Subject: Remote-controlled tracked slope mower, 200 a year

We cut grass on solar farms and river banks. We own our machines and repair them in our own depots. Our crews still work the steep parts on foot with brush cutters, and we want them off the slope. Please design a remote-controlled tracked slope mower. We will take 200 a year and aim to pay no more than 11,000 euros each.

It must climb, hold and turn on 45 degrees, and do at least 3 km/h on level ground. The travel supply must be 48 V, as our depot chargers are, with 3 kW of travel power in all. There is no mains on site, so it must mow for two hours between stops. The operator stands up to 150 m away. If the signal is lost or someone presses a stop button, everything must stop and the machine must stay where it is.

The cut should be at least 600 mm wide, and the height adjustable by radio from 40 to 130 mm. Our insurer allows blade tips up to 96.5 m/s. Stones must not fly out toward people or panels.

To fit our trailer bays and pass under the panels, it may be at most 1300 mm long, 1300 mm wide and 800 mm high, and weigh no more than 450 kg. It works in rain, wet grass, mud and dust, and it will hit stones and posts. Our mechanics have hand tools and a lifting table, so worn parts must come off singly and be available from ordinary dealers.

We assume you have the usual means of a machinery maker: machining, welding, sheet metal work and coating in house, and suppliers for forgings, castings, plastics, rubber, hydraulics, gears, engines and electrics.

## Design

**What 45 degrees asks of the drives**

I plan for 385 kg. On 45 degrees the pull along the slope is 385 × 9.81 × 0.707 = 2670 N, or 1335 N per track. A ten-tooth sprocket at 72 mm pitch has a pitch radius of 115 mm, so each track needs 153 N m. Turning while climbing adds about 59 N m, with a grip of 1 and 766 mm between the idlers. That makes 212 N m for a short time.

Two 1500 W motors use up the 3 kW. Each gives 4.8 N m, and a 50:1 worm gearbox at 73 % efficiency makes 175 N m of it. The controller allows 290 N m at peak. The gearbox bears 210 N m continuously and 420 N m briefly. A 6 N m spring brake on each motor holds 300 N m through the ratio, before worm friction helps, so a dead machine's tracks stay locked.

**The cutter goes between the tracks**

A cutter ahead of the tracks is easy to reach. But 600 mm of cutter leaves 700 mm of track inside the 1300 mm length, and so about 480 mm between idler axles. With the centre of mass near 290 mm high, that tips at about 40 degrees. With the cutter between the tracks, the idlers stand 766 mm apart. I estimate the centre of mass 370 mm ahead of the rear idler and 286 mm up, which tips at 52 degrees. This is still to be tested. Track centres of 1000 mm leave room for a 685 mm cut.

**Power for the blades**

Two hours at 10 kW is 20 kWh. In lithium cells, at an assumed 300 euros per kWh, that is over half of the price. A petrol engine of 11.8 kW cuts and also drives a 2.5 kW generator. Four 12 V, 20 Ah lead-acid batteries cover the travel peaks. They are heavier than lithium, but the mass limit allows it and the price asks for it.

Blades bolted straight to the crankshaft would run at 3600 rpm and 129 m/s. So a banded two-rib belt from a 112 mm to a 152 mm pulley turns a separate spindle at 2653 rpm, which gives 95.1 m/s. The spindle also keeps stone strikes away from the crankshaft, and an electromagnetic clutch with brake stops the blades.

Four swinging blades give way to stones. Each pulls outward with about 0.37 kg × 0.27 m × (278 rad/s)² = 7.7 kN. A bush with a 20 mm spigot in the carrier takes this at about 41 MPa in shear, so the blade bolt only clamps.

The engine stands on the deck and rises with it. On the chassis it would need a belt that follows 120 mm of deck travel over pulleys only 205 mm apart.

**Keeping the body low**

With the deck raised, the engine's top is about 628 mm above the ground, and at the rear edge of the fan screen the lid clears it by some 14 mm. The travel motors must not add to that. In line with the sprockets they would run into the engine. Upright on their worm gearboxes they would reach 336 + 112 + 240 = 688 mm at the sides. They lie pointing rearward, which the worm's right angle allows.

**Raising the deck**

Two cross shafts, 675 mm apart and joined by tie rods, carry 120 mm arms, so the deck stays level. Two 2500 N actuators pull on 100 mm levers: 500 N m at mid stroke against 144 N m from an estimated deck weight of 1.2 kN. Their 100 mm stroke moves the cut from 30 to 150 mm. Their self-locking screws hold the height without current.

**Plates, channels and castings at 200 a year**

This volume doesn't pay for press tools. The chassis is two laser-cut side plates of 8 mm S355, joined by a rolled front frame, a tail wall and a 50 × 50 × 4 cross tube. One cutting program places the holes for gearbox, lift pivots and track beams. A tube frame would need a jig for each of those seats. There is no suspension, so the cross tube and the electrical box take the twist from uneven ground.

Hood, shoulders, dash and lid are folded or rolled sheet, where plastic mouldings would need large tools. The wheels are needed in hundreds and have a deep groove between two treads, so they are sand-cast in ductile iron with cores and turned on the working faces. Blades and sprockets are cut from wear plate.

**Stones, fuel and electrics**

A rolled ring closes the sides of the blade circle. Its front is open to 42 mm above the cut, so that grass enters standing. Chains hang in front, and a rubber flap hangs behind the outlet.

The front chains end about 100 mm above the ground, so at lower cuts the blades would lie beneath them. A second row therefore hangs under the deck's front edge, between its side skirts, and follows the cut. Its chains hang before the gaps of the first row, and its hanger stays 38 mm above the cut. They reach 62 mm from their rod, which lies 43 mm above the blades' undersides. Hanging aslant on 45 degrees they still reach down 62 × 0.707 = 44 mm, and swung back they stay short of the blade tips, 64 mm behind the rod.

The 11 litre tank lies in the nose, with a galvanised shield between it and the engine. A weighted pick-up hose follows the fuel on a slope, and a valve shuts when the ignition is off.

Batteries, controller and relays share a gasketed box at the tail, cooled by filtered air. Both radio antennas stand outside the steel, for range. The stop button and the receiver's fail-safe contact lie in one loop. When it opens, the clutch brakes the cutter, the engine stops, and the controller slows the tracks and closes their brakes. One second later a delay relay on the control board cuts the controller's supply, which closes the brakes in any case. Cables and hose to the deck have loops for its travel, and leads enter the box through pierced grommets.

**Building and repairing it**

The welded chassis gets its electrical units, actuators, lift shafts and gearmotors first, then the track beams, sprockets and tracks. The deck is built on a bench with spindle, engine, generator and belts. It is raised from below and held by eight bolts, and comes out the same way. The hanger of the second row of chains covers four of them and reaches 2 mm under the front chains' hanger, so it is fitted last and comes off first, with six M6 bolts. Tank, rail, panels, batteries, bumper and chains follow.

A cover under the deck opens the way to clutch and belts. With its track removed, each track beam comes off with eight M10 bolts, the bumper with four M8. Wheels run on 6204 bearings and the spindle on 6206, which any dealer stocks.

**Check against the brief**

- Size: met, about 1170 × 1160 × 700 mm over bumper, tracks and latch handles.
- Mass: planned at 385 kg, within the limit; to be weighed.
- Climbing 45 degrees: torque isn't shown. 175 against 153 N m leaves 22 N m for rolling resistance, and a worm loses more at starting; if working both out shows a lack, the sprocket must have nine teeth, which still gives 3.0 km/h on the level. Grip, tipping and the engine's oil supply at that angle are to be tested. Few such engines are rated for it, so the maker must approve oil supply and carburettor, or another engine is needed.
- Turning on 45 degrees: met for torque in short turns only, since 212 N m is above the continuous rating. At a grip of 1 the climb alone takes it all, so the track needs lugs that grip better, still to be tested.
- Stopping and holding: met for brake torque, 300 against 153 N m; grip and the stop loop are to be tested.
- 48 V and 3 kW: met, with four 12 V batteries in series and 2 × 1500 W.
- Speed: met, 3.4 km/h on the level; about 2.6 km/h at full load.
- Cut: met, 685 mm wide and 30 to 150 mm high.
- Tip speed: 95.1 of 96.5 m/s at 3600 rpm, but not shown when the load drops. The governor must hold the engine below 3650 rpm even then, or be set lower.
- Two hours: to be tested. At 10 kW and 0.35 kg/kWh, 11 litres last about 2.3 hours.
- Radio at 150 m: to be tested. The transmitter, which needs its own stop button, isn't in the model yet.
- Rain, mud, dust and knocks: to be tested.
- Repair: missed for blades, sprockets and wheels, which come from us; belts, bearings and the lift's bushes are dealers' stock. Whether dealers keep the 160 × 72 × 31 track must be asked. The carrier must take disc-mower knives, which farm dealers stock; its reach and the pull on the bushes then have to be worked out again. Such knives lack our blades' wings, so whether the grass still leaves at the rear is to be tested. Would you accept sprockets and wheels from us, stocked in your depots?
- Stones: to be tested on all sides. At every cutting height the second row of chains ends 62 − 43 = 19 mm below the blades on the level, but only about 1 mm below them on 45 degrees. Tolerances can use that up, so the hanger must be set lower. Until all sides are tested, on slopes too, people and panels must be kept clear all round.
- Price: not costed; that must come before release. Lead-acid batteries, bought gearboxes and sheet parts without press tools serve it.

Other weak spots stay open. The sprocket overhangs the gearbox's bearings, because a third bearing on a bolted bracket is hard to keep in line; its load on them has to be worked out. The generator gives less than full travel power, so long climbs draw on the batteries; how long they last must be calculated. A lost blade puts about 13 kN on the lower spindle bearing, which must then be replaced; a strength sum must show whether spindle and housing hold until the cutter stops. Starting and braking on 45 degrees rely on one-second ramps to keep the nose down. Brakes that close at full speed could tip the machine, so in an emergency stop the delay relay keeps the controller live for that second; the machine then runs on about half a metre. If the controller itself has failed, the brakes close without a ramp after about a metre, so tipping is to be tested there too; if it tips, the brakes must be softer.

I haven't yet put the knives into the model that follows. They hold up its release until they are in and tested, and so do the tests of the second row of chains and the delay relay.

design.py (build123d, millimetres) builds the pieces and their assembly, and ends with product, the parts list, where each made piece names the folder of its shop programs. Its other words: bodies: what moves as one, the first standing still; joins: how the copies of a body hold; joints: a tree, each at 0 in the pose drawn; loops: pins that close a linkage; couples: gears, screws, belts and cables; rolls: how it runs on the floor; cables: drawn only; order: each copy with the way it comes from, and how far; show: about six seconds of the product at work; along: threaded on before the wire is fixed; yearly: how many are made in a year; spec: the ratings, loads, sizes and flows of such a product; drives: what moves each axis. Part 1 of 5:

FILE: design.py
"""Remote-controlled tracked slope mower: petrol engine for the cutter, two 48 V worm drives for the tracks."""
import math
from collections import namedtuple
from functools import cache

from build123d import *


SIDES = (-1, 1)
UP = (Align.CENTER, Align.CENTER, Align.MIN)
DOWN = (Align.CENTER, Align.CENTER, Align.MAX)
CLEAR = {3: 3.4, 4: 4.5, 5: 5.5, 6: 6.6, 8: 9, 10: 11, 12: 13.5}  # medium clearance holes
PITCH = {3: 0.5, 4: 0.7, 5: 0.8, 6: 1, 8: 1.25, 10: 1.5, 12: 1.75}
TAP_DRILL = {5: 4.2, 6: 5, 8: 6.8, 10: 8.5, 12: 10.2}
CLINCH_HOLE, WELD_NUT_HOLE = 8.75, {8: 10.5, 10: 12.5}  # M6 clinch nuts; weld nuts
BEARING_PRESS, BUSH_PRESS = 0.02, 0.04  # turning outer rings in N7 seats, bushes in H7 bores
RUBBER_PRESS = 1.04  # grommets over their holes, and the tank's neck over the spill cup
BEARING_SLIDE, BEARING_BOND, BEARING_FLOAT = 0.01, 0.03, 0.2  # the ring that stands still slides on its seat, clamped or bonded, and each pair has end float

# Chassis
BODY_X, SIDE_T = 407, 8  # outer face of the side plates
INNER_X = BODY_X - SIDE_T
SIDE_FRONT, SIDE_BOTTOM = -378, 70
KEEL_Y, KEEL_TOP, KEEL_SLANT = (-178, 356), 165, 22  # beyond the keel a spanner reaches the inner track tensioners
NOSE_Y, NOSE_R = -486, 93  # outer face of the front frame
CORNER_X, CORNER_Y = INNER_X - NOSE_R, NOSE_Y + NOSE_R
FRAME_T, FRAME_Z, FRAME_TOP, FRAME_END, FRAME_END_TOP = 8, 228, 296, -360, 338
SHELF_Z, SHELF_T, SHELF_BACK, SHELF_NOTCH = 256, 5, -334, (242, 296, -462)
DRAINS, DRAIN_HOLE = ((378, -384), (378, -404)), 12  # the hoses of the tank's vent and the spill cup end beside the deck
TAIL_Y, TAIL_T, TAIL_Z = 560, 4, 195
CROSS_Y, CROSS_SIDE, CROSS_WALL = 446, 50, 4  # with the box on it, it takes the twist between the two tracks
STUB_TOP, STUB_LEG, STUB_X = 454, 50, 197  # channels that carry the rail
VENT_PITCH, VENT_W = 22, 10
SIDE_VENTS = ((-40, 490, 9, 44), (400, 405, 11, 90))  # y, z, slots, length
SIDE_WINDOW = (-105, 255, 160, 70)  # y, z, length, height
EXHAUST_SLOT = (26, 172, 56)  # y, height, width: the tail pipe blows through it at any cutting height
SIDE_CLIP_Y, SIDE_CLIP_Z, SIDE_CLIP_D = (90, 305), 482, (6, 12)  # cable clips, left and right

# Nose, bumper and chain curtain
NOSE_T, NOSE_Z, NOSE_END_Z, NOSE_GAP = 2, 286, 320, 7
TRIM_T, TRIM_LIP = 2, 5
WINDOW_W, WINDOW_H, WINDOW_Z, WINDOW_PITCH, WINDOWS = 40, 100, 351, 81, 8
MESH_T, MESH_H, MESH_D, MESH_ACROSS, MESH_UP, MESH_ROWS = 1.5, 108, 8.5, 14, 9.5, 11
MESH_STUDS = [(k * WINDOW_PITCH, WINDOW_Z) for k in (-3, -1, 1, 3)]
BAND_T, BAND_Z, BAND_TOP, BAND_WAIST_X, BAND_WAIST_Z = 4, FRAME_Z, 280, 296, 246
BAND_PAD_T, BAND_PAD_TOP, BAND_PAD_ANGLES, BAND_PAD_HOLE, BAND_PAD_HOLE_D = 2, 252, (43, 84), 50, 6  # angles round the corner
BAND_BOLT_IN, BAND_BOLT_OUT = (156, 263), (5, 239)  # x and z; angle round the corner and z
BUMPER_D, BUMPER_WALL, BUMPER_R, BUMPER_Y, BUMPER_Z, BUMPER_FOOT_Z, BUMPER_TURN = 30, 2, 90, -565, 360, 240, 31
STRUT_D, STRUT_WALL, STRUT_SHORT, STRUT_TOP_X, STRUT_FOOT = 18, 2, 9, 100, (127, 263)
NOTCH_PLAY = 0.1  # hole saw over the tube that it is notched to
CHAINS, CHAIN_PITCH, CHAIN_Y = 37, 18.5, -468
LINK_D, LINK_W, LINK_P, TOP_LINK_P = 3, 13.5, 32, 10.5
HANGER_T, HANGER_HALF, HANGER_Z, HANGER_BACK, HANGER_SCREW_Z, HANGER_SCREW_PITCH = 2, 343, 202, -454, 218, 131
HANGER_TONGUE_X = 190
CHAIN_ROD_D, CHAIN_ROD_L = 6, 710
CURTAIN_BAR_H = 18

# Hood: each facet is a point, its fall to the side and its rise to the rear
HOOD_T, HOOD_X, HOOD_Y, HOOD_R, HIP_R = 2, 414, -495, 112, 400
ROOF_FALL = 5.5
FRONT_FACET = ((0, HOOD_Y, 430), 0, 31)
SEAM_OUT_Y, SEAM_IN_Y, LAP = -220, -173, 48
SIDE_FACET = ((HOOD_X, SEAM_OUT_Y, 538), 11, 25.5)
RIDGE_FACET = ((HOOD_X, SEAM_OUT_Y + 4, 537.6), 15, 12)
ROOF_FACET = ((BODY_X + HOOD_T, -125, 558.5), 13, -ROOF_FALL)
WELL_X, WELL_Y, WELL_R = 247, -344, 110  # the opening round the rail
BAY_X, BAY_Y = 183, -62  # the opening under the lid
HOOD_BOLTS, HOOD_BOLT_Y = ((343, -223), (271, -203)), -361
SHOULDER_BOLTS = ((268, -92), (268, TAIL_Y - 24))
SKIRT_H, SKIRT_BOLT_Y, SKIRT_BOLT_DROP = 32, (-70, 130, 330, 530), 20
CLEAT_T, CLEAT_W, CLEAT_FLANGE = 3, 56, 44

# Rail
RAIL_D, RAIL_WALL, RAIL_R, RAIL_X, RAIL_Y, RAIL_Z, RAIL_RISE, RAIL_LEG_Y = 42, 3, 70, 222, -312, 552, 18, -92
GRIP_D, GRIP_WALL, GRIP_R, GRIP_Z, GRIP_X, GRIP_TURN, GRIP_END_Y = 25, 2, 60, 595, 165, 65, -195
POST_D, POST_HOLE, POST_X, POST_Z, POST_H = 16, 16.1, 107, 568, 20
FOOT_T, FOOT_L, FOOT_BOLT_X = 10, 150, (300, 330)  # a straight driver passes the cleat
TAB_W, TAB_T = 30, 5

# Dash and lid
DASH_T, DASH_X, DASH_Y, DASH_Z, DASH_BACK, DASH_CREASE = 2, 198, -288, 580, -108, 624
DASH_BOLTS = ((0, -276), (-174, -124), (174, -124))
LID_T, LID_Y, LID_Z, LID_TOP_X, LID_X, LID_SLANT, LID_H = 1.5, -55, 677, 160, 194, 54, 72
LID_VENTS = (185, 12, 9, 130)  # middle y, rows, slot width, slot length
HINGE_X, HINGE_Z, HINGE_OUT, HINGE_W, HINGE_HOLE, LID_OPEN = 105, 543, 7, 56, (18, 16), 100
STOP_AT, BEACON_AT, FILLER_AT = (19, -190), (108, -228), (-95, -212)
BEACON_SCREWS = ((-26, 0), (26, 0))
HATCH_W, HATCH_L, HATCH_H, HATCH_TILT, HATCH_SCREWS, HATCH_OPEN = 124, 102, 37, 10, ((-50, 0), (50, 0)), 110
DISPLAY_W, DISPLAY_H, DISPLAY_CUT, DISPLAY_SCREWS = 113, 58, (82, 36), ((-49, 0), (49, 0))
DISPLAY_PLATE, DISPLAY_PLATE_T, DISPLAY_MARKS = (196, 64), 1.5, ((-46, 0), (46, 0), (0, -21))
BLANK_AT, BLANK_HOLE, SPARE_HOLES = (-108, 24), 10, ((112, 24), (112, 15))  # spare holes beside the display
LATCH_X, LATCH_PIVOT, LATCH_RISE, LATCH_L, LATCH_OPEN = 136, (-129, 610), 49, 92, 90
ANCHOR_SCREWS, KEEPER_SCREWS = ((-8, -11), (8, -11)), ((-8, 18), (8, 18))

# Running gear
TRACK_X, TRACK_W, LINKS, LINK_PITCH = 500, 160, 31, 72
CORD, CARCASS, LUG_H, HORN_H, HORN_W, HORN_GAP = 8, 14, 18, 21, 11.5, 25  # cords lie CORD under the running face
RIB_W, RIB_H, POCKET_L, SIPE_PITCH = 26, 7, 36, 8
# Each wheel has two treads, which run on the plain rubber on both sides of the horns
WHEEL_R, ROLLER_R, WHEEL_W, WHEEL_GAP, RIM_T, WEB_T, HUB_D, HUB_W, HUB_BORE = 78, 56, 78, 54, 7, 7, 62, 80, 41
AXLE_Z, ROLLER_Z = (r + CARCASS + LUG_H for r in (WHEEL_R, ROLLER_R))
WHEEL_Y = (-289, -34, 222, 477)  # the cord line is LINKS * LINK_PITCH long with the idlers in mid slot
WHEEL_BEARING = (20, 47, 14)  # 6204
AXLE_COLLAR, AXLE_TAP = 26, 26
WHEEL_SPACER_D, WHEEL_SPACER_WALL, WHEEL_SPACER_L = 25, 2, 4.8
BEAM_W, BEAM_T, BEAM_Z, BEAM_TOP, BEAM_NOSE_R, BEAM_OPEN, AXLE_SLOT = 100, 5, 68, 156, 34, 97, 30
BRACKET_Y, BRACKET_W, BRACKET_T, BRACKET_Z, BRACKET_H, BRACKET_BOLTS = (-110, 296), 100, 6, 78, 110, (44, 70)
TENSION_OFF, BLOCK_T, BLOCK_W, LUG_T, LUG_OUT, LUG_H2, LUG_AT, TENSION_L = 14, 20, 34, 12, 28, 30, 45, 60  # a ring spanner fits head and nut

# Track drives: the sprocket is overhung on the gearbox's two bearings
DRIVE_Y, DRIVE_Z, TEETH, RATIO = 160, 336, 10, 50
PITCH_R = TEETH * LINK_PITCH / math.tau
SPROCKET_T, TOOTH_H, TOOTH_ROOT, TOOTH_FLANK, SPROCKET_PCD, SPROCKET_BOLTS = 20, 17.5, 32, 12, 84, 6  # flanks under the angle of friction, so that the track doesn't climb them
DRIVE_HUB_D, DRIVE_HUB_L, DRIVE_FLANGE_D, DRIVE_FLANGE_T = 56, 100, 106, 12
GEAR_W, GEAR_HUB_W, GEAR_HUB_D, GEAR_CENTRES, GEAR_SPIGOT, GEAR_PCD, GEAR_BOLTS, GEAR_INPUT = 112, 120, 50, 75, 95, 115, 6, 112  # size 75 worm gearbox
GEAR_X = INNER_X - GEAR_W / 2
MOTOR_SIDE, MOTOR_L, MOTOR_BOLT, MOTOR_SHAFT, MOTOR_SPIGOT, MOTOR_CAP_R = 110, 190, 92, 19, 80, 44
SHAFT_D, SHAFT_COLLAR, SHAFT_FIT, SHAFT_TAP, SHAFT_SHORT = 35, 44, 0.02, 30, 1  # the shaft ends short of both hubs, so that its end bolts clamp them to the collar
SHAFT_X = GEAR_X - GEAR_HUB_W / 2 + SHAFT_SHORT  # inner end of the drive shaft
SHAFT_STEPS = [x - SHAFT_X for x in (GEAR_X + GEAR_HUB_W / 2, TRACK_X + SPROCKET_T / 2 - DRIVE_HUB_L, TRACK_X + SPROCKET_T / 2 - SHAFT_SHORT)]
Key = namedtuple("Key", "width height length seat way")  # DIN 6885 A, with its depths in shaft and hub
DRIVE_KEY, PULLEY_KEY = Key(10, 8, 90, 5, 3.3), Key(8, 7, 20, 4, 3.3)
SHAFT_KEYS = (GEAR_X - SHAFT_X, SHAFT_STEPS[1] + DRIVE_HUB_L / 2 - SHAFT_SHORT)

# Deck and cutter, drawn at a cutting height of 90
CUT_Z, CUT_D, SPINDLE_Y = 90, 685, -35
DECK_T, DECK_Z, DECK_X, DECK_FRONT, DECK_BACK, DECK_SKIRT, DECK_LIP = 4, 156, 366, -452, 384, 80, 36  # the flap hangs further from the blades than it is long
RING_R, RING_T, RING_Z, MOUTH_Z, INTAKE_ANGLE, OUTLET_ANGLE, RING_SEAM = 356, 3, 76, 132, 75, 40, 0.1
FLAP_T, FLAP_H, FLAP_HALF, FLAP_BOLT_X, FLAP_BOLT_Z, STRIP_T, STRIP_H = 5, 72, 345, (-315, -125, 125, 315), 132, 3, 24
# The second row of chains passes the blades, even aslant on 45 degrees, but is too short to reach their tips
DECK_CHAIN_Y, DECK_LINK_P, DECK_ROD_L, DECK_HANGER_HALF, DECK_HANGER_Z, DECK_HANGER_Y = -442, 26, 716, 349, 128, (-456, -418, -406, -396)  # y: front, web, bolts, back
SPINDLE_BEARING = (30, 62, 16)  # 6206
HOUSING_D, HOUSING_Z, HOUSING_L, HOUSING_BORE, HOUSING_FLANGE, HOUSING_FLANGE_T, HOUSING_PCD, HOUSING_BOLTS = 80, 113, 59, 56, 124, 12, 104, 6
BLADE_T, BLADE_W, BLADE_PIVOT, BLADE_HOLE, BLADE_EDGE, BLADE_BEVEL, BLADE_LAND, BLADES = 5, 50, 205, 26.4, 85, 30, 0.5, 4
BLADE_L = math.sqrt((CUT_D / 2) ** 2 - (BLADE_W / 2) ** 2) - BLADE_PIVOT
WING_W, WING_ANGLE, WING_R, WING_SHORT, BLADE_SWING = 24, 30, 15, 3, (-170, 102)  # the wing ends the swing on the carrier
CARRIER_Z, CARRIER_T, CARRIER_ARM, CARRIER_PCD, CARRIER_PILOT = 95.5, 8, 70, 64, 25
BLADE_BUSH, BUSH_BORE, BUSH_SPIGOT, BUSH_SINK = (26, 36, 4), 12.5, 20, 27  # diameter, flange, flange thickness; the spigot takes the blade's pull off its bolt
SPINDLE_FLANGE, SPINDLE_FLANGE_T, SPINDLE_SHOULDER, SPINDLE_TIP_D, SPINDLE_TAP = 90, 8.5, 38, 28, 28
CUTTER_BELT_Z, GEN_BELT_Z, PULLEY_Z, PULLEY_TOP = 184, 244, 172, 200
CLUTCH_PD, SPINDLE_PD, CRANK_PD, GEN_PD = 112, 152, 132, 71  # pitch diameters
Belt = namedtuple("Belt", "width height over ribs band")  # a rib's top width, height and top to pitch line; the ribs' places; the band that ties them
XPA_BELT, A_BELT = Belt(12.7, 10, 2.8, (-7.5, 7.5), 1.5), Belt(13, 8, 2.8, (0,), 0)
CRANK_Y, GEN_Y, MOUNT_Z, CRANK_D, CRANK_END = 170, -223, 262, 25.4, 94
ENGINE_BOLT, GEN_BOLT, BELT_SLOT = 90, (62, 30), 14  # engine bolts on the 254 circle
STAND_T, STAND_X, STAND_FOOT, STAND_FRONT, STAND_BACK, STAND_BOLT_X, STAND_BOLT_Y = 4, 150, 192, -294, 318, 176, (-250, 100, 250)
Tensioner = namedtuple("Tensioner", "foot way angle swing height width")  # on the slack run; swung back, and with the slots' travel, it lets its belt over a pulley's rim
TENSIONERS = {"Cutter": Tensioner((112, 17, DECK_Z), 1, 131, 38, 45, 32), "Generator": Tensioner((80, -58, MOUNT_Z - STAND_T), -1, 238, 51, 25, 20)}
TENSIONER_D, TENSIONER_ARM, TENSIONER_PEG, TENSIONER_TAP, IDLER_D = 52, 85, 18, 19, 76
CLUTCH_TAB_Y, CLUTCH_LEAD, LEAD_HOLE = 100, (CRANK_Y + 40, MOUNT_Z - 36), 16
STAND_WINDOW, STAND_CLIP_Y, STAND_CLIP_Z, STAND_CLIP_D = (110, 42, 221), (-30, 70), 210, 18  # window: length, height, z
STAND_HATCH = (-30, 150, 130)  # x, width, length: over the spindle's pulley
SERVICE_Y, SERVICE_HOLE, COVER_SIZE, COVER_T, COVER_BOLTS = 172, (216, 212), (276, 236), 3, (250, 150)  # under the clutch
EXHAUST_AT, EXHAUST_D, EXHAUST_WALL, EXHAUST_DROP_X, EXHAUST_L = (-215, 18, 238), 28, 1.5, -168, 180
STARTER_AT, STARTER_SIZE, TRAY_T, TRAY_PLAY = (260, -150), (98, 151, 94), 5, 4  # battery cases are sold within 1, and swell: a foam liner fills the play
STRAP_T, STRAP_W, STRAP_FOOT, PAD_T = 2, 30, 26, 3.5
STRAP_OUT = 13  # from the starter battery's middle: with the deck raised, the strap stands beside the tie rod

# Deck lift
LIFT_Y, LIFT_Z, ARM, LEVER = (-315, 360), 240, 120, 100
LIFT_SHAFT_D, CRANK_T, CRANK_X, CRANK_HUB, CRANK_EYE, LEVER_X = 25, 12, 255, 20, 16, 326
PIN_D, PIN_BUSH = 12, (18, 12, 24, 3)  # bush: outside, length, flange, flange thickness
DECK_POST_X, DECK_POST_W, DECK_POST_FOOT, DECK_POST_R = CRANK_X + CRANK_T + PIN_BUSH[3] + 0.5, 34, 80, 18
DECK_POST_BOLTS, DECK_POST_SLOT = (42, 66), 6  # slots in the deck let each post stand where its crank wants it
PIVOT_D, PIVOT_L, PIVOT_FLANGE, PIVOT_FLANGE_T, PIVOT_PCD, PIVOT_BUSH = 42, 25, 76, 10, 58, (28, 20)
ROD_END_W, ROD_END_L, TIE_D, TIE_THREAD = 16, 50, 12, 40
TIE_X, TIE_L = CRANK_X - ROD_END_W / 2, LIFT_Y[1] - LIFT_Y[0] - 2 * (ROD_END_L - 18)
ACTUATOR_L, STROKE, EYE_W, ACTUATOR_PIN_L = 310, 100, 19.5, 20  # between the pins at mid stroke
ACTUATOR_X = LEVER_X + CRANK_T + ACTUATOR_PIN_L / 2
BOSS_D, BOSS_L, BOSS_TAP = 32, INNER_X - ACTUATOR_X - ACTUATOR_PIN_L / 2, 20

# Fuel tank
TANK_W, TANK_WALL, TANK_R, NECK_D, NECK_TOP, SPOUT_H, OUTLET_D, FILLER_HOLE = 400, 4, 14, 52, 570, 18, 14, 72
TANK_Z, TANK_STEP, TANK_STRAP_Y, TANK_OUTLET = SHELF_Z + SHELF_T, 405, -436, (170, -340, 288)
TANK_TOP, TANK_LOBE, VENT_AT = 506, 432, (0, -240)
TANK_PROFILE = ((-470, TANK_Z), (-340, TANK_Z), (-340, TANK_LOBE), (-170, TANK_LOBE), (-170, TANK_TOP), (-320, TANK_TOP), (-405, TANK_STEP), (-470, TANK_STEP))
CUP_D, CUP_Z, CUP_WALL, CUP_DRAIN, BARB_L = 86, 554, 3, 34, 12
HOSE_D, BARB_D, BARB_BORE = 8, 5.5, 3.5  # vent and drain: petrol hose 5 x 8
FUEL_HOSE_D, FUEL_BARB_D, FUEL_BARB_BORE = 9, 6.5, 4.5  # petrol hose 6 x 9
SHIELD_T, SHIELD_Y, SHIELD_Z, SHIELD_TOP, SHIELD_X, SHIELD_L, SHIELD_TAB, SHIELD_BOLT_Z = 1.5, -154, 421, 510, 215, 130, 32, (442, 494)
TANK_STOP_L, TANK_STOP_H, TANK_PLAY = 280, 35, 1

# Electrical box
BOX_T, BOX_SIDE_T, BOX_X, BOX_Y, BOX_Z, BOX_TOP = 2, 3, 220, 388, 235, 503
BOX_SIDE_X = BOX_X + BOX_SIDE_T / 2  # BOX_X is the inner face of the sides, which stand on the cross tube
DOOR_T, DOOR_X, DOOR_Z, DOOR_TOP, DOOR_BOLT_X, DOOR_BOLT_Z, DOOR_MID_Z = 2, 248, 212, 517, 235, (240, 355, 470), (222, 509)
GASKET_W, GASKET_T = 20, 2
BATTERY = (181, 77, 170)
BATTERY_X, BATTERY_Y, CLAMP_X, CLAMP_Y, CLAMP_BOLT_Y, CLAMP_T = (-123, 65), (437, 514), -29, (436, 542), (482, 530), 4
CLAMP_ROD_L, TRAY_RIM, TRAY_TONGUE = 195, 4, (6, 66)  # the tongue parts the front batteries, the clamp rods the back ones
SHELF_ROW_Z = 462  # the row of units on the box's front wall
BOARD_X, BOARD_W, BOARD_H, BOARD_T, BOARD_HOLES, STANDOFF = -128, 110, 66, 1.6, (100, 56), 10
BOARD_PLUGS = {"relays": (-46, 0), "receiver": (-18, 26), "display": (12, 26), "sensors": (-20, -26), "controller": (7, -26), "stop": (24, -26), "contactor": (37, -26)}
RELAYS_X, CONVERTER_X, CONTACTOR_X, UNIT_SCREW, RELAYS_H, CONVERTER_H = -22, 58, 128, 22, 30, 22
RELAY_PLUGS = {"board": (-24, -22), "sensors": (-24, 0), "fan": (-24, 22), "left": (0, -22), "isolator": (0, 0), "engine": (0, 22), "right": (24, -22), "beacon": (24, 0), "converter": (24, 22)}
CONVERTER_PLUGS, RECEIVER_PLUGS, CONTACTOR_PLUG, PLUG_L = ((-22, 24), (0, 24), (22, 24)), (-20, 0, 20), ((-19, 24, 14), (0, 0, 1), 3), 10
CONTROLLER_AT, CONTROLLER_SCREWS = (478, 330), (110, 140)
# The fan draws filtered air through the door; it leaves down the controller's fins, by slots in the floor
FAN_AT, FAN_SIZE, FAN_HOLES, FILTER_SIZE, FILTER_H = (-170, 454), 80, 71.5, 92, 12
OUTLET_X, OUTLET_Y, OUTLET_SLOT = 188, (401, 412, *range(477, 550, 11)), (46, 6)
GROMMET_HOLE, DRIVE_GROMMET, HARNESS_GROMMET = 32, (484, 472), (424, 472)
DRIVE_WAYS = {"motor": (-6, -2, 10), "encoder": (7, -4, 6), "actuator": (-2, 8.5, 6), "antenna": (6.5, 6, 3)}  # y, z, cable
HARNESS_WAYS = {"generator": (5.5, -4.5, 9), "engine": (-5.5, -4.5, 9), "stop": (0, 8, 5), "beacon": (-8, 5.5, 4), "display": (8, 5.5, 4)}
FUSE_AT, BRANCH_AT, RECEIVER_AT = (110, 500), (19, 500), (-70, 500)  # under the box's top
ISOLATOR_AT, SOCKET_AT, ANTENNA_AT = (40, 455), (-70, 455), (215, 500)

# Emergency stop button, 22 mm
STOP_D = 22  # threaded body in the hole
STOP_COLLAR = 29.5  # collar diameter
STOP_COLLAR_H = 11  # collar height
STOP_HEAD = 40  # mushroom head diameter
STOP_HEAD_H = 10  # head height
STOP_SKIRT = 30  # under the head
STOP_RISE = 39  # head's top above the panel, without a key
STOP_TRAVEL = 5  # travel to the latch
STOP_KEY_D = 0  # lock barrel in the head, 0 for twist release
STOP_PANEL = 2  # panel thickness that it is drawn for
STOP_MAX_PANEL = 5  # thickest panel
STOP_NUT = 29  # fixing ring diameter
STOP_NUT_H = 6  # fixing ring height
STOP_DEEP = 47  # depth behind the panel's front, without solder tabs
STOP_BLOCK_W = 10  # width of one contact block
STOP_BLOCK_L = 38  # length of the contact blocks
STOP_BLOCKS = 2  # contact blocks side by side
STOP_SCREW = 5.5  # head of a terminal screw, turned from behind (0: solder tabs)
STOP_TERM_W = 0  # solder tab's width (0: screw terminals)
STOP_TERM_T = 0  # solder tab's thickness
STOP_TERM_L = 0  # solder tab's length


def at(point, axis=(0, 0, 1), x_dir=None):
    """The place of a piece whose z runs along axis."""
    axis = Vector(axis).normalized()
    if x_dir is None:
        x_dir = Vector(0, 1, 0) if abs(axis.X) > 0.99 else Vector(1, 0, 0) - axis * axis.X
    return Location(Plane(origin=point, x_dir=x_dir, z_dir=axis))


def ring(diameter, count, start=0):
    return [(diameter / 2 * math.cos(a), diameter / 2 * math.sin(a)) for a in (math.radians(start + k * 360 / count) for k in range(count))]


def corners(width, height):
    return [(sx * width / 2, sy * height / 2) for sx in SIDES for sy in SIDES]


def tan(degrees):
    return math.tan(math.radians(degrees))


def heading(degrees):
    return Vector(math.cos(math.radians(degrees)), math.sin(math.radians(degrees)))


def facet(spec, side=1, under=0):
    """The plane of a hood facet, or the parallel plane so far under it."""
    (x, y, z), fall, rise = spec
    return Plane(origin=(side * x, y, z), z_dir=(side * tan(fall), -tan(rise), 1)).offset(-under)


def on(plane, x, y):
    o, n = plane.origin, plane.z_dir
    return Vector(x, y, o.Z - (n.X * (x - o.X) + n.Y * (y - o.Y)) / n.Z)


def outline(points, radii=None):
    """A polygon with rounded corners."""
    with BuildSketch(mode=Mode.PRIVATE) as s:
        with BuildLine():
            Polyline(*points, close=True)
        make_face()
        radii = radii if isinstance(radii, (list, tuple)) else [radii] * len(points)
        for p, r in zip(points, radii):
            if r:
                fillet(s.vertices().sort_by_distance(Vector(p))[0], r)
    return s.sketch_local


def folded(points, t, r=None):
    """Section of a folded sheet. The points run along one face; the metal lies to their left."""
    r, pts = r or t, [Vector(p) for p in points]
    ways = [(b - a).normalized() for a, b in zip(pts, pts[1:])]
    lefts = [Vector(-w.Y, w.X) for w in ways]
    other = [p + (a + b) * (t / (1 + a.dot(b))) for p, a, b in zip(pts, lefts[:1] + lefts, lefts + lefts[-1:])]
    turns = [a.cross(b).Z > 0 for a, b in zip(ways, ways[1:])]
    near, far = [0, *(r + t if left else r for left in turns), 0], [0, *(r if left else r + t for left in turns), 0]
    return outline(pts + other[::-1], near + far[::-1])


def prism(sketch, plane, start, end):
    with BuildPart(mode=Mode.PRIVATE) as p:
        with BuildSketch(plane.offset(start)):
            add(sketch)
        extrude(amount=end - start, dir=plane.z_dir)
    return p.part


def skin(faces, trim, t):
    """Sheet metal behind the given faces, trimmed, with its edges square to the sheet."""
    kept = [g for f in faces for hit in [f.intersect(trim)] if hit for g in hit.faces()]
    return Solid.thicken(Shell(kept), -t)


def holes(plane, d, *places, depth=60):
    """Round holes through the part that is being built."""
    add([Solid.make_cylinder(d / 2, 2 * depth, Plane(plane.from_local_coords((u, v, -depth)), plane.x_dir, plane.z_dir)) for u, v in places], mode=Mode.SUBTRACT)


def turned(profile, fillets=None):
    """A solid of revolution about z from (radius, z) points; fillets gives the radius at some of them."""
    with BuildPart(mode=Mode.PRIVATE) as p:
        with BuildSketch(Plane.XZ):
            add(outline(profile, [(fillets or {}).get(point) for point in profile]))
        revolve(axis=Axis.Z)
    return p.part


def blind_thread(d, face, depth):
    """Profile of a tapped hole in an end face, from its mouth down to the drill's point."""
    core, floor = TAP_DRILL[d] / 2, face - depth - 3 * PITCH[d]
    return [(d / 2, face), (d / 2, face - depth), (core, face - depth), (core, floor), (0, floor - core * tan(20))]


def tube(points, d, wall, r):
    with BuildPart(mode=Mode.PRIVATE) as p:
        with BuildLine() as path:
            FilletPolyline(*points, radius=r)
        with BuildSketch(Plane(origin=points[0], z_dir=Vector(points[1]) - Vector(points[0]))):
            Circle(d / 2)
            if wall:
                Circle(d / 2 - wall, mode=Mode.SUBTRACT)
        sweep(path=path.wire())
    return p.part


def wrap(wheels):
    """Angles of the outward normal where a belt leaves each of its wheels (u, v, radius), listed anticlockwise; an idler on its back has a negative radius."""
    return [math.degrees(math.atan2(b[1] - a[1], b[0] - a[0]) - math.acos((a[2] - b[2]) / math.hypot(b[0] - a[0], b[1] - a[1]))) for a, b in zip(wheels, wheels[1:] + wheels[:1])]


def belt_line(wheels, grow=0):
    """The closed line round the wheels, as edges in running order."""
    leave, edges = wrap(wheels), []
    for k, (a, b) in enumerate(zip(wheels, wheels[1:] + wheels[:1])):
        start, turn = leave[k], (leave[(k + 1) % len(wheels)] - leave[k]) % 360 - 360 * (b[2] < 0)
        spot = lambda w, angle: Vector(w[0], w[1]) + heading(angle) * (w[2] + grow)
        edges += [Edge.make_line(spot(a, start), spot(b, start)), Edge.make_three_point_arc(*(spot(b, start + f * turn) for f in (0, 0.5, 1)))]
    return edges


# ---------------------------------------------------------------- chassis

def roof_z(x, y, under=0):
    return on(facet(ROOF_FACET, under=under), abs(x), y).Z


ROOF = Plane(origin=(0, LID_Y, LID_Z), x_dir=(1, 0, 0), z_dir=(0, -1, tan(ROOF_FALL)))  # across the lid; its z runs forward
SKIRT_BOLTS = [(y, roof_z(BODY_X, y) - SKIRT_BOLT_DROP) for y in SKIRT_BOLT_Y]
GEAR_BOLT_YZ = [(DRIVE_Y + u, DRIVE_Z + v) for u, v in ring(GEAR_PCD, GEAR_BOLTS)]
PIVOT_BOLT_YZ = [(y + u, LIFT_Z + v) for y in LIFT_Y for u, v in ring(PIVOT_PCD, 3, 90)]
BRACKET_BOLT_YZ = [(y + u, BRACKET_Z + BRACKET_H / 2 + v) for y in BRACKET_Y for u, v in corners(*BRACKET_BOLTS)]
SHIELD_BOLT_YZ = [(SHIELD_Y - SHIELD_TAB + 12, z) for z in SHIELD_BOLT_Z]


def make_side_plate():
    gap = HOOD_T + 4
    top = [(y, on(facet(spec, under=gap), BODY_X, y).Z) for spec, y in ((ROOF_FACET, TAIL_Y + TAIL_T), (ROOF_FACET, ROOF_FACET[0][1]), (SIDE_FACET, SEAM_OUT_Y + 4), (SIDE_FACET, SIDE_FRONT))]
    front, rear = KEEL_Y
    bottom = [(SIDE_FRONT, BAND_Z), (LIFT_Y[0] - 30, LIFT_Z - 50), (front - KEEL_SLANT, KEEL_TOP), (front, SIDE_BOTTOM), (rear, SIDE_BOTTOM), (rear + KEEL_SLANT, KEEL_TOP), (TAIL_Y + TAIL_T, TAIL_Z)]
    with BuildPart() as p:
        with BuildSketch(Plane.YZ):
            add(outline(bottom + top, [0, 30, 30, 12, 12, 30, 0, 0, 0, 0, 0]))
            for y, z, count, length in SIDE_VENTS:
                with Locations((y, z)), GridLocations(VENT_PITCH, 0, count, 1):
                    SlotOverall(length, VENT_W, rotation=70, mode=Mode.SUBTRACT)
            with Locations(SIDE_WINDOW[:2]):
                SlotOverall(*SIDE_WINDOW[2:], mode=Mode.SUBTRACT)
            with Locations((EXHAUST_SLOT[0], EXHAUST_AT[2])):
                SlotOverall(*EXHAUST_SLOT[1:], rotation=90, mode=Mode.SUBTRACT)
        extrude(amount=SIDE_T, dir=(1, 0, 0))
        holes(Plane.YZ, GEAR_SPIGOT + 0.5, (DRIVE_Y, DRIVE_Z))
        holes(Plane.YZ, CLEAR[8], *GEAR_BOLT_YZ, *PIVOT_BOLT_YZ)
        holes(Plane.YZ, CLEAR[10], *BRACKET_BOLT_YZ)
        holes(Plane.YZ, 6, *SKIRT_BOLTS, *SHIELD_BOLT_YZ)
        holes(Plane.YZ, 5, *[(y, SIDE_CLIP_Z) for y in SIDE_CLIP_Y])
        holes(Plane.YZ, 22, (LIFT_Y[0], LIFT_Z + LEVER))  # for the actuator's pin
    return p.part


def nose_faces(out, end):
    """The front, the rolled corners and the sides, so far outside the front frame, back to y = 0; end only helps to leave out the back."""
    x, y = INNER_X + out, NOSE_Y - out
    block = prism(outline([(-x, 0), (-x, y), (x, y), (x, 0)], [0, NOSE_R + out, NOSE_R + out, 0]), Plane.XY, 0, 700)
    return [f for f in block.faces() if abs(f.normal_at().Z) < 0.1 and f.center().Y < end / 4]


def band_bolts(out):
    """The four bumper bolts, so far outside the front frame."""
    ways = [Vector(s * heading(BAND_BOLT_OUT[0]).Y, -heading(BAND_BOLT_OUT[0]).X) for s in SIDES]
    return [at((s * BAND_BOLT_IN[0], NOSE_Y - out, BAND_BOLT_IN[1]), (0, -1, 0)) for s in SIDES] + [at(Vector(s * CORNER_X, CORNER_Y, BAND_BOLT_OUT[1]) + w * (NOSE_R + out), w) for s, w in zip(SIDES, ways)]


def make_front_frame():
    side_view = outline([(NOSE_Y - 10, FRAME_Z), (FRAME_END, FRAME_Z), (FRAME_END, FRAME_END_TOP), (NOSE_Y + 2, FRAME_TOP), (NOSE_Y - 10, FRAME_TOP)])
    with BuildPart() as p:
        add(skin(nose_faces(0, FRAME_END), prism(side_view, Plane.YZ, -500, 500), FRAME_T))
        with Locations(*band_bolts(0)):
            Cylinder(8 / 2, 3 * FRAME_T, mode=Mode.SUBTRACT)
    return p.part


def make_shelf():
    x, y, (notch_in, notch_out, notch_y) = INNER_X - FRAME_T, NOSE_Y + FRAME_T, SHELF_NOTCH
    half = [(x, y), (x, FRAME_END), (notch_out, FRAME_END), (notch_out, notch_y), (notch_in, notch_y), (notch_in, SHELF_BACK)]
    radii = [NOSE_R - FRAME_T, 0, 5, 8, 8, 5]
    with BuildPart() as p:
        with BuildSketch():
            add(outline(half + [(-u, v) for u, v in half[::-1]], radii + radii[::-1]))
        extrude(amount=SHELF_T, dir=(0, 0, 1))
        holes(Plane.XY, 16, *[(s * BAND_BOLT_IN[0], y) for s in SIDES])  # clear of the bumper bolts
        holes(Plane.XY, DRAIN_HOLE, *DRAINS)
        holes(Plane.XY, CLINCH_HOLE, *[(s * (TANK_W / 2 + STRAP_FOOT / 2 + 3), TANK_STRAP_Y) for s in SIDES])
    return p.part


def make_tank_stop():
    with BuildPart() as p:
        with BuildSketch(Plane.XZ):
            add(outline([(-TANK_STOP_L / 2, 0), (TANK_STOP_L / 2, 0), (TANK_STOP_L / 2, TANK_STOP_H), (-TANK_STOP_L / 2, TANK_STOP_H)], [0, 0, 8, 8]))
        extrude(amount=SHELF_T / 2, both=True)
    return p.part


HANGER_SCREW_X = [(k - 2.5) * HANGER_SCREW_PITCH for k in range(6)]


def make_curtain_bar():
    with BuildPart() as p:
        Box(2 * HANGER_HALF, FRAME_T, CURTAIN_BAR_H, align=(Align.CENTER, Align.MIN, Align.MAX))
        holes(Plane.XZ, 5, *[(x, HANGER_SCREW_Z - FRAME_Z) for x in HANGER_SCREW_X])
    return p.part


HINGE_SCREW_X = [s * HINGE_X + k * HINGE_HOLE[0] for s in SIDES for k in SIDES]
DOOR_BOLTS = [(s * DOOR_BOLT_X, z) for s in SIDES for z in DOOR_BOLT_Z] + [(0, z) for z in DOOR_MID_Z]


def make_tail_wall():
    edge = [(INNER_X, TAIL_Z), *((x, roof_z(x, TAIL_Y + TAIL_T, HOOD_T + 1.5)) for x in (INNER_X, BAY_X + 10))]
    with BuildPart() as p:
        with BuildSketch(Plane.XZ):
            add(outline(edge + [(-x, z) for x, z in edge[::-1]]))
            with Locations((0, (BOX_Z + BOX_TOP) / 2 - 2)):
                RectangleRounded(2 * BOX_X - 6, BOX_TOP - BOX_Z - 8, 2, mode=Mode.SUBTRACT)
            for s in SIDES:
                with Locations((s * (GEAR_X - 15), DRIVE_Z + GEAR_CENTRES - 25)), GridLocations(0, VENT_PITCH, 1, 7):
                    SlotOverall(100, VENT_W, mode=Mode.SUBTRACT)
        extrude(amount=TAIL_T, dir=(0, 1, 0))
        holes(Plane.XZ, CLINCH_HOLE, *DOOR_BOLTS, *[(x, HINGE_Z - HINGE_HOLE[1]) for x in HINGE_SCREW_X])
    return p.part


def make_cross_tube():
    with BuildPart() as p:
        with BuildSketch(Plane.YZ):
            RectangleRounded(CROSS_SIDE, CROSS_SIDE, 2 * CROSS_WALL)
            RectangleRounded(CROSS_SIDE - 2 * CROSS_WALL, CROSS_SIDE - 2 * CROSS_WALL, CROSS_WALL, mode=Mode.SUBTRACT)
        extrude(amount=INNER_X, both=True)
    return p.part


def make_rail_bracket():
    """A channel, web up, that stands in from the side plate."""
    h = STUB_LEG / 2 + 6
    with BuildPart() as p:
        with BuildSketch(Plane.YZ):
            add(folded([(h, -STUB_LEG + 10), (h, 0), (-h, 0), (-h, -STUB_LEG + 10)], STAND_T))
        extrude(amount=INNER_X - STUB_X, dir=(1, 0, 0))
        holes(Plane.XY, WELD_NUT_HOLE[8], *[(x - STUB_X, 0) for x in FOOT_BOLT_X])
    return p.part


def cleat(angle, leg, reach):
    """An angle of sheet. Its flange lies under z = 0 with a weld nut at the origin."""
    with BuildPart() as p:
        with BuildSketch(Plane.XZ):
            add(folded([(CLEAT_FLANGE - reach, 0), (-reach, 0), Vector(-reach, 0) + heading(-angle) * leg], CLEAT_T))
        extrude(amount=CLEAT_W / 2, both=True)
        holes(Plane.XY, WELD_NUT_HOLE[8], (0, 0), depth=2 * CLEAT_T)
    return p.part


def cleat_seat(side, k):
    """Place, bend angle and reach of the cleat under shoulder bolt k: on the rail's leg, or on the tail wall."""
    under, (x, y) = facet(ROOF_FACET, side, HOOD_T), SHOULDER_BOLTS[k]
    spot = on(facet(ROOF_FACET, side), side * x, y) - under.z_dir * HOOD_T
    away, wall = ((Vector(side, 0, 0), RAIL_X + RAIL_D / 2), (Vector(0, -1, 0), -TAIL_Y))[k]
    along = (away - under.z_dir * away.dot(under.z_dir)).normalized()
    return at(spot, under.z_dir, along), 90 - math.degrees(math.asin(away.dot(under.z_dir))), (spot.dot(away) - wall) / along.dot(away)


def make_rail_cleat():
    _, angle, reach = cleat_seat(1, 0)
    return cleat(angle, 95, reach)


def make_tail_cleat():
    _, angle, reach = cleat_seat(1, 1)
    return cleat(angle, 36, reach)


def make_dash_cleat():
    return cleat(90, 45, RAIL_X - RAIL_D / 2 - DASH_BOLTS[2][0])


# ---------------------------------------------------------------- nose, bumper, chains

def hood_block(under=0):
    """All that lies under the hood's three facets."""
    with BuildPart(mode=Mode.PRIVATE) as p:
        with Locations((0, (HOOD_Y + SEAM_IN_Y) / 2, 100)):
            Box(2 * HOOD_X + 40, SEAM_IN_Y - HOOD_Y + 30, 700, align=UP)
        for plane in (facet(FRONT_FACET, 1, under), *(facet(SIDE_FACET, s, under) for s in SIDES)):
            split(bisect_by=plane, keep=Keep.BOTTOM)
        fillet([e for e in p.edges() if min(abs(c) for c in e.tangent_at()) > 0.1], HIP_R - under)
    return p.part


WINDOW_X = [(k - (WINDOWS - 1) / 2) * WINDOW_PITCH for k in range(WINDOWS)]


def make_nose_wall():
    side_view = outline([(NOSE_Y - 10, NOSE_Z), (NOSE_Y, NOSE_Z), (SIDE_FRONT, NOSE_END_Z), (SIDE_FRONT, 600), (NOSE_Y - 10, 600)])
    with BuildPart() as p:
        add(skin(nose_faces(NOSE_T, SIDE_FRONT), prism(side_view, Plane.YZ, -500, 500) & hood_block(NOSE_GAP), NOSE_T))
        with BuildSketch(Plane.XZ.offset(-NOSE_Y)):
            with Locations(*[(x, WINDOW_Z) for x in WINDOW_X]):
                RectangleRounded(WINDOW_W, WINDOW_H, 4)
        extrude(amount=2 * NOSE_T, both=True, mode=Mode.SUBTRACT)
    return p.part


def make_vent_mesh():
    cells = [((k - (2 + row % 2) / 2) * MESH_ACROSS, (row - (MESH_ROWS - 1) / 2) * MESH_UP) for row in range(MESH_ROWS) for k in range(3 + row % 2)]
    with BuildPart() as p:
        with BuildSketch(Plane.XZ):
            Rectangle(2 * CORNER_X, MESH_H)
        extrude(amount=-MESH_T)
        holes(Plane.XZ, MESH_D, *[(x + u, v) for x in WINDOW_X for u, v in cells if abs(x + u) < CORNER_X - MESH_D + 1], depth=2 * MESH_T)
        holes(Plane.XZ, 7.5, *[(x, z - WINDOW_Z) for x, z in MESH_STUDS])
    return p.part


def make_bumper_plate():
    side_view = outline([(NOSE_Y - 10, BAND_Z), (SIDE_FRONT - 2, BAND_Z), (SIDE_FRONT - 2, BAND_TOP), (NOSE_Y - 10, BAND_TOP)])
    with BuildPart() as p:
        add(skin(nose_faces(BAND_T, SIDE_FRONT), prism(side_view, Plane.YZ, -500, 500), BAND_T))
        with BuildSketch(Plane.XZ.offset(-NOSE_Y)):
            with Locations((0, BAND_Z)):
                RectangleRounded(2 * BAND_WAIST_X, 2 * (BAND_WAIST_Z - BAND_Z), 3)
        extrude(amount=2 * BAND_T, both=True, mode=Mode.SUBTRACT)
        with Locations(*band_bolts(BAND_T)):
            Cylinder(CLEAR[8] / 2, 4 * BAND_T, mode=Mode.SUBTRACT)
    return p.part


def make_bumper_pad():
    """It doubles a corner of the bumper plate, behind the tube's foot."""
    (start, end), h, way = BAND_PAD_ANGLES, BAND_PAD_TOP - BAND_Z, heading(BAND_PAD_HOLE - 90)
    with BuildPart() as p:
        with BuildSketch(Plane(origin=(0, 0, 0), x_dir=heading(start - 90), z_dir=heading(start - 180))):
            with Locations((NOSE_R + BAND_T, 0)):
                Rectangle(BAND_PAD_T, h, align=(Align.MIN, Align.CENTER))
        revolve(axis=Axis.Z, revolution_arc=end - start)
        holes(Plane(origin=way * NOSE_R, z_dir=way), BAND_PAD_HOLE_D, (0, 0), depth=10)
    return p.part


def bumper_pad_blank():
    """Its inside radius and first angle, and its corners and its hole as (degrees on from there, height)."""
    (start, end), h = BAND_PAD_ANGLES, (BAND_PAD_TOP - BAND_Z) / 2
    return NOSE_R + BAND_T, start - 90, [(0, h), (0, -h), (end - start, -h), (end - start, h)], [(BAND_PAD_HOLE - start, 0)]


def bumper_path():
    """The legs run down to lie against the corners of the bumper plate."""
    way, reach = heading(BUMPER_TURN), NOSE_R + BAND_T + BUMPER_D / 2
    foot = Vector(CORNER_X + reach * way.Y, CORNER_Y - reach * way.X, BUMPER_FOOT_Z)
    knee = Vector(foot.X - (foot.Y - BUMPER_Y) / tan(BUMPER_TURN), BUMPER_Y, BUMPER_Z)
    half = [knee, foot + (foot - knee).normalized() * 6]
    return [Vector(-q.X, q.Y, q.Z) for q in half[::-1]] + half


def make_bumper_tube():
    with BuildPart() as p:
        add(tube(bumper_path(), BUMPER_D, BUMPER_WALL, BUMPER_R))
    return p.part


def strut_seat(side):
    """Place of a strut, its length to the tube's axis, its mitre at the plate, and the tube's direction as seen from it."""
    foot, top = Vector(side * STRUT_FOOT[0], NOSE_Y - BAND_T, STRUT_FOOT[1]), Vector(side * STRUT_TOP_X, BUMPER_Y, BUMPER_Z)
    way = (top - foot).normalized()
    place = at(foot, way, (Vector(0, 1, 0) - way * way.Y).normalized())
    return place, (top - foot).length, math.degrees(math.acos(-way.Y)), Plane(place).to_local_coords(foot + Vector(1, 0, 0))


def make_right_strut():
    _, length, mitre, along = strut_seat(1)
    with BuildPart() as p:
        with BuildSketch(Plane.XY.offset(-STRUT_D)):
            Circle(STRUT_D / 2)
            Circle(STRUT_D / 2 - STRUT_WALL, mode=Mode.SUBTRACT)
        extrude(amount=length + STRUT_D - STRUT_SHORT)
        split(bisect_by=Plane(origin=(0, 0, 0), z_dir=(-tan(mitre), 0, 1)), keep=Keep.TOP)
        holes(Plane(origin=(0, 0, length), z_dir=along), BUMPER_D + NOTCH_PLAY, (0, 0))
    return p.part


def make_left_strut():
    with BuildPart() as p:
        add(make_right_strut())
        mirror(about=Plane.XZ, mode=Mode.REPLACE)
    return p.part


CHAIN_X = [(k - (CHAINS - 1) / 2) * CHAIN_PITCH for k in range(CHAINS)]
CHAIN_ROD_Z = HANGER_Z + HANGER_T + CHAIN_ROD_D / 2


def make_chain_hanger():
    with BuildPart() as p:
        with BuildSketch(Plane.YZ):
            add(folded([(NOSE_Y - HANGER_T, BAND_WAIST_Z - 1), (NOSE_Y - HANGER_T, HANGER_Z), (HANGER_BACK, HANGER_Z)], HANGER_T))
        extrude(amount=HANGER_HALF, both=True)
        with BuildSketch(Plane.XZ.offset(-NOSE_Y)):  # its tongue rises into the waist of the bumper plate
            with Locations(*[(s * HANGER_HALF, BAND_WAIST_Z) for s in SIDES]):
                RectangleRounded(2 * (HANGER_HALF - HANGER_TONGUE_X), 2 * (BAND_WAIST_Z - BAND_Z + 1), 1)
        extrude(amount=2 * HANGER_T, both=True, mode=Mode.SUBTRACT)
        with BuildSketch(Plane.XY.offset(HANGER_Z)):
            with Locations(*[(x, CHAIN_Y) for x in CHAIN_X]):
                SlotOverall(LINK_W + 4, LINK_D + 1.5, rotation=90)
        extrude(amount=2 * HANGER_T, both=True, mode=Mode.SUBTRACT)
        holes(Plane.XZ.offset(-NOSE_Y), CLEAR[5], *[(x, HANGER_SCREW_Z) for x in HANGER_SCREW_X], depth=2 * HANGER_T)
    return p.part


# ---------------------------------------------------------------- hood, rail, dash, lid

def hood_bolt_seats(under=0):
    planes = [(facet(FRONT_FACET), 0, HOOD_BOLT_Y)] + [(facet(SIDE_FACET, s), s * x, y) for s in SIDES for x, y in HOOD_BOLTS]
    return [at(on(plane, x, y) - plane.z_dir * under, plane.z_dir) for plane, x, y in planes]


def shoulder_bolt_seats(under=0, sides=SIDES):
    return [at(on(facet(ROOF_FACET, s), s * x, y) - facet(ROOF_FACET, s).z_dir * under, facet(ROOF_FACET, s).z_dir) for s in sides for x, y in SHOULDER_BOLTS]


def antenna_seat(side):
    return at(on(facet(ROOF_FACET, side), side * ANTENNA_AT[0], ANTENNA_AT[1]), facet(ROOF_FACET, side).z_dir)


def make_hood():
    half = outline([(0, HOOD_Y), (-HOOD_X, HOOD_Y), (-HOOD_X, SEAM_OUT_Y), (-WELL_X, SEAM_IN_Y), (-WELL_X, WELL_Y), (0, WELL_Y)], [0, HOOD_R, 0, 0, WELL_R, 0])
    with BuildPart() as p:
        add(skin([f for f in hood_block().faces() if f.normal_at().Z > 0.5], prism(half, Plane.XY, 0, 900), HOOD_T))
        mirror(about=Plane.YZ)
        with Locations(*hood_bolt_seats()):
            Cylinder(11 / 2, 4 * HOOD_T, mode=Mode.SUBTRACT)
    return p.part

def make_right_shoulder():
    lap, ridge, roof = facet(SIDE_FACET, under=HOOD_T), facet(RIDGE_FACET), facet(ROOF_FACET)
    with BuildPart(mode=Mode.PRIVATE) as block:
        with Locations((BAY_X - 5, SEAM_OUT_Y - 2 * LAP, 300)):
            Box(HOOD_X - BAY_X + 20, 1000, 500, align=Align.MIN)
        for plane in (lap, ridge, roof):
            split(bisect_by=plane, keep=Keep.BOTTOM)
        fillet([e for e in block.edges() if min(abs(c) for c in e.tangent_at()) > 0.03], 2 * HOOD_T)
    edge, ridge_y, back = INNER_X - 4, ROOF_FACET[0][1], TAIL_Y + TAIL_T
    plan = outline([(WELL_X + 3, SEAM_IN_Y - LAP), (edge, SEAM_OUT_Y - LAP + 5), (edge, SEAM_OUT_Y + 1), (HOOD_X - 1, SEAM_OUT_Y - 4), (HOOD_X - 1, SEAM_OUT_Y + 20), (BODY_X + HOOD_T, ridge_y + 12),
                    (edge, ridge_y + 12), (edge, back), (BAY_X, back), (BAY_X, BAY_Y), (WELL_X + 3, BAY_Y)], [4, 4, 0, 0, 0, 0, 0, 0, 0, 6, 12])
    section = [ROOF.to_local_coords(on(roof, x, 0)) for x in (edge - 10, BODY_X + HOOD_T)]
    (ax, av), (bx, bv) = ((q.X, q.Y) for q in section)
    with BuildPart() as p:
        add(skin([f for f in block.faces() if f.normal_at().Z > 0.5], prism(plan, Plane.XY, 0, 900), HOOD_T))
        ends = [ROOF.to_local_coords(on(roof, edge, y)).Z for y in (back - 4, ridge_y + 22)]
        add(prism(folded([(bx, bv - SKIRT_H), (bx, bv), (ax, av)], HOOD_T), ROOF, *ends))
        holes(Plane.YZ.offset(BODY_X), CLEAR[6] + 1, *SKIRT_BOLTS, depth=2 * HOOD_T)
        with Locations(*hood_bolt_seats()[3:]):
            Cylinder(WELD_NUT_HOLE[8] / 2, 8 * HOOD_T, mode=Mode.SUBTRACT)
        with Locations(*shoulder_bolt_seats(sides=[1])):
            Cylinder(11 / 2, 4 * HOOD_T, mode=Mode.SUBTRACT)
        holes(Plane(antenna_seat(1)), 12.5, (0, 0), depth=2 * HOOD_T)
    return p.part


def make_left_shoulder():
    with BuildPart() as p:
        add(make_right_shoulder())
        mirror(about=Plane.YZ, mode=Mode.REPLACE)
    return p.part


def rail_path():
    half = [(RAIL_X, RAIL_Y, RAIL_Z), (RAIL_X, RAIL_LEG_Y, RAIL_Z + (RAIL_LEG_Y - RAIL_Y) * tan(RAIL_RISE)), (RAIL_X, RAIL_LEG_Y, STUB_TOP + FOOT_T)]
    return [(-x, y, z) for x, y, z in half[::-1]] + half


def grip_path():
    half = [(GRIP_X, RAIL_Y, GRIP_Z), (GRIP_X + (GRIP_END_Y - RAIL_Y) / tan(GRIP_TURN), GRIP_END_Y, GRIP_Z)]
    return [(-x, y, z) for x, y, z in half[::-1]] + half


def make_rail_tube():
    with BuildPart() as p:
        add(tube(rail_path(), RAIL_D, RAIL_WALL, RAIL_R))
        with Locations(*[(s * POST_X, RAIL_Y, RAIL_Z) for s in SIDES]):
            Cylinder(POST_HOLE / 2, RAIL_D, align=UP, mode=Mode.SUBTRACT)
    return p.part


COPE_D = RAIL_D + NOTCH_PLAY


def make_grip_tube():
    with BuildPart() as p:
        add(tube(grip_path(), GRIP_D, GRIP_WALL, GRIP_R))
        with Locations(*[(s * POST_X, RAIL_Y, GRIP_Z) for s in SIDES]):
            Cylinder(POST_HOLE / 2, GRIP_D, align=DOWN, mode=Mode.SUBTRACT)
        with Locations(*[at((s * RAIL_X, RAIL_Y, RAIL_Z), (0, 1, tan(RAIL_RISE))) for s in SIDES]):  # coped to the rail
            Cylinder(COPE_D / 2, 200, align=UP, mode=Mode.SUBTRACT)
    return p.part


def make_rail_post():
    with BuildPart() as p:
        Cylinder(POST_D / 2, POST_H, align=UP)
    return p.part


def make_rail_foot():
    with BuildPart() as p:
        with BuildSketch():
            with Locations((STUB_X - RAIL_X + FOOT_L / 2, 0)):
                RectangleRounded(FOOT_L, RAIL_D + 12, 6)
        extrude(amount=FOOT_T)
        holes(Plane.XY, CLEAR[10], *[(x - RAIL_X, 0) for x in FOOT_BOLT_X])
        holes(Plane.XY, 10, (0, 0))  # vents and drains the tube
    return p.part


def tab(length):
    with BuildPart() as p:
        with BuildSketch():
            add(outline([(-TAB_W / 2, -14), (TAB_W / 2, -14), (TAB_W / 2, length), (-TAB_W / 2, length)], [5, 5, 0, 0]))
        extrude(amount=TAB_T, dir=(0, 0, -1))
        holes(Plane.XY, WELD_NUT_HOLE[8], (0, 0))
    return p.part


def make_hood_tab():
    rail = Plane(hood_bolt_seats(HOOD_T)[0]).to_local_coords(Vector(0, RAIL_Y, RAIL_Z))
    return tab(rail.Y - math.sqrt((RAIL_D / 2) ** 2 - rail.Z ** 2))


def make_dash_tab():
    return tab(DASH_BOLTS[0][1] - RAIL_Y + 12)


def lid_z(y, under=0):
    return LID_Z - (y - LID_Y) * tan(ROOF_FALL) - under / math.cos(math.radians(ROOF_FALL))


DASH_TOP = (LID_Y - 2, lid_z(LID_Y - 2, LID_T))
DASH_SLOPE = (Vector(0, *DASH_TOP) - Vector(0, DASH_BACK, DASH_CREASE)).normalized()
DISPLAY_SEAT = at((Vector(0, *DASH_TOP) + Vector(0, DASH_BACK, DASH_CREASE)) / 2, (0, -DASH_SLOPE.Z, DASH_SLOPE.Y))
ANCHOR_SEATS = [at((s * LATCH_X, DASH_BACK, LATCH_PIVOT[1]), (0, -1, 0)) for s in SIDES]
KEEPER_SEATS = [at((s * LATCH_X, LID_Y, LID_Z), ROOF.y_dir) for s in SIDES]


def make_dash():
    profile = [(DASH_Y - 10, DASH_Z), (DASH_BACK, DASH_Z), (DASH_BACK, DASH_CREASE), DASH_TOP, (LID_Y + 12, lid_z(LID_Y + 12, LID_T))]
    block = prism(outline(profile + [(LID_Y + 12, 400), (DASH_Y - 10, 400)], [0, DASH_T, 2 * DASH_T, 2 * DASH_T, 0, 0, 0]), Plane.YZ, -250, 250)
    faces = [f for f in block.faces() if abs(f.normal_at().X) < 0.1 and f.bounding_box().min.Z > DASH_Z - 1]
    half = [(DASH_X, 500), (DASH_X, DASH_Z + 1), (LID_X - 5, DASH_Z + 6), (LID_X - 5, DASH_CREASE - 8), (LID_TOP_X - 6, DASH_TOP[1] - 3), (LID_TOP_X - 6, 700)]
    front_view = prism(outline(half + [(-x, z) for x, z in half[::-1]]), Plane.XZ, 0, 400)
    half = [(GRIP_X - 5, DASH_Y), (DASH_X - 1, DASH_Y + (DASH_X - GRIP_X + 4) * tan(GRIP_TURN)), (DASH_X - 1, DASH_BACK - 8), (LID_X - 6, DASH_BACK - 8), (LID_X - 6, 0)]
    radii = [30, 30, 0, 0, 0]
    plan = prism(outline(half + [(-x, y) for x, y in half[::-1]], radii + radii[::-1]), Plane.XY, 0, 900)
    with BuildPart() as p:
        add(skin(faces, front_view & plan, DASH_T))
        top = Plane.XY.offset(DASH_Z)
        holes(top, CLEAR[10], *DASH_BOLTS, depth=4)
        holes(top, 22.3, STOP_AT, depth=4)
        holes(top, FILLER_HOLE, FILLER_AT, depth=4)
        holes(top, 12, BEACON_AT, depth=4)
        holes(top, CLEAR[5], *[(c[0] + u, c[1] + v) for c, screws in ((BEACON_AT, BEACON_SCREWS), (FILLER_AT, HATCH_SCREWS)) for u, v in screws], depth=4)
        for seat in ANCHOR_SEATS:
            holes(Plane(seat), CLEAR[4], *ANCHOR_SCREWS, depth=4)
        holes(Plane(DISPLAY_SEAT), CLEAR[4], *DISPLAY_SCREWS, depth=4)
        holes(Plane(DISPLAY_SEAT), BLANK_HOLE, BLANK_AT, depth=4)
        holes(Plane(DISPLAY_SEAT), 3, *SPARE_HOLES, depth=4)
        with BuildSketch(Plane(DISPLAY_SEAT)):
            RectangleRounded(*DISPLAY_CUT, 2)
        extrude(amount=4, both=True, mode=Mode.SUBTRACT)
    return p.part


def make_display_plate():
    with BuildPart() as p:
        with BuildSketch():
            RectangleRounded(*DISPLAY_PLATE, 2)
            RectangleRounded(*DISPLAY_CUT, 2, mode=Mode.SUBTRACT)
        extrude(amount=DISPLAY_PLATE_T)
        holes(Plane.XY, CLEAR[4], *DISPLAY_SCREWS)
    return p.part


def lid_section(inset=0):
    half = [(LID_X - inset, -LID_H), (LID_X - inset, -LID_SLANT - inset * 0.29), (LID_TOP_X - inset * 0.56, -inset)]
    return half + [(-x, v) for x, v in half[::-1]]


def make_lid():
    block = prism(outline(lid_section(), [0, *[2 * LID_T] * 4, 0]), ROOF, -700, 100)
    faces = [f for f in block.faces() if abs(f.normal_at().dot(ROOF.z_dir)) < 0.1 and f.normal_at().Z > -0.5]
    back = TAIL_Y + TAIL_T
    side_view = outline([(LID_Y - 1, 700), (LID_Y - 1, LID_Z - 3), (DASH_BACK, DASH_CREASE), (DASH_BACK, 500), (back, 500), (back, 700)])
    middle, rows, width, length = LID_VENTS
    with BuildPart() as p:
        add(skin(faces, prism(side_view, Plane.YZ, -300, 300), LID_T))
        with BuildSketch(Plane(at((0, middle, lid_z(middle)), ROOF.y_dir))):  # cooling air for the engine's fan
            with GridLocations(length + 14, VENT_PITCH, 2, rows):
                SlotOverall(length, width)
        extrude(amount=4, both=True, mode=Mode.SUBTRACT)
        for seat in KEEPER_SEATS:
            holes(Plane(seat), CLEAR[4], *KEEPER_SCREWS, depth=4)
    return p.part


def make_lid_end():
    stretch = 1 / math.cos(math.radians(ROOF_FALL))
    with BuildPart() as p:
        with BuildSketch(Plane.XZ):
            add(outline([(x, lid_z(TAIL_Y + TAIL_T) + v * stretch) for x, v in lid_section(LID_T)], [0, *[2] * 4, 0]))
        extrude(amount=TAIL_T, dir=(0, 1, 0))
        holes(Plane.XZ, CLINCH_HOLE, *[(x, HINGE_Z + HINGE_HOLE[1]) for x in HINGE_SCREW_X])
    return p.part


def make_tank():
    """Rotation-moulded; the neck is opened, and outlet and vent are drilled afterwards."""
    with BuildPart() as p:
        add(tank_body(0))
        add(tank_body(TANK_WALL), mode=Mode.SUBTRACT)
        with Locations(at(TANK_OUTLET, (0, 1, 0)), Pos(*VENT_AT, TANK_TOP)):
            Cylinder(OUTLET_D / 2, 4 * TANK_WALL, mode=Mode.SUBTRACT)
        with Locations((*FILLER_AT, NECK_TOP)):
            Cylinder(NECK_D / 2 - TANK_WALL, 4 * TANK_WALL, mode=Mode.SUBTRACT)
    return p.part
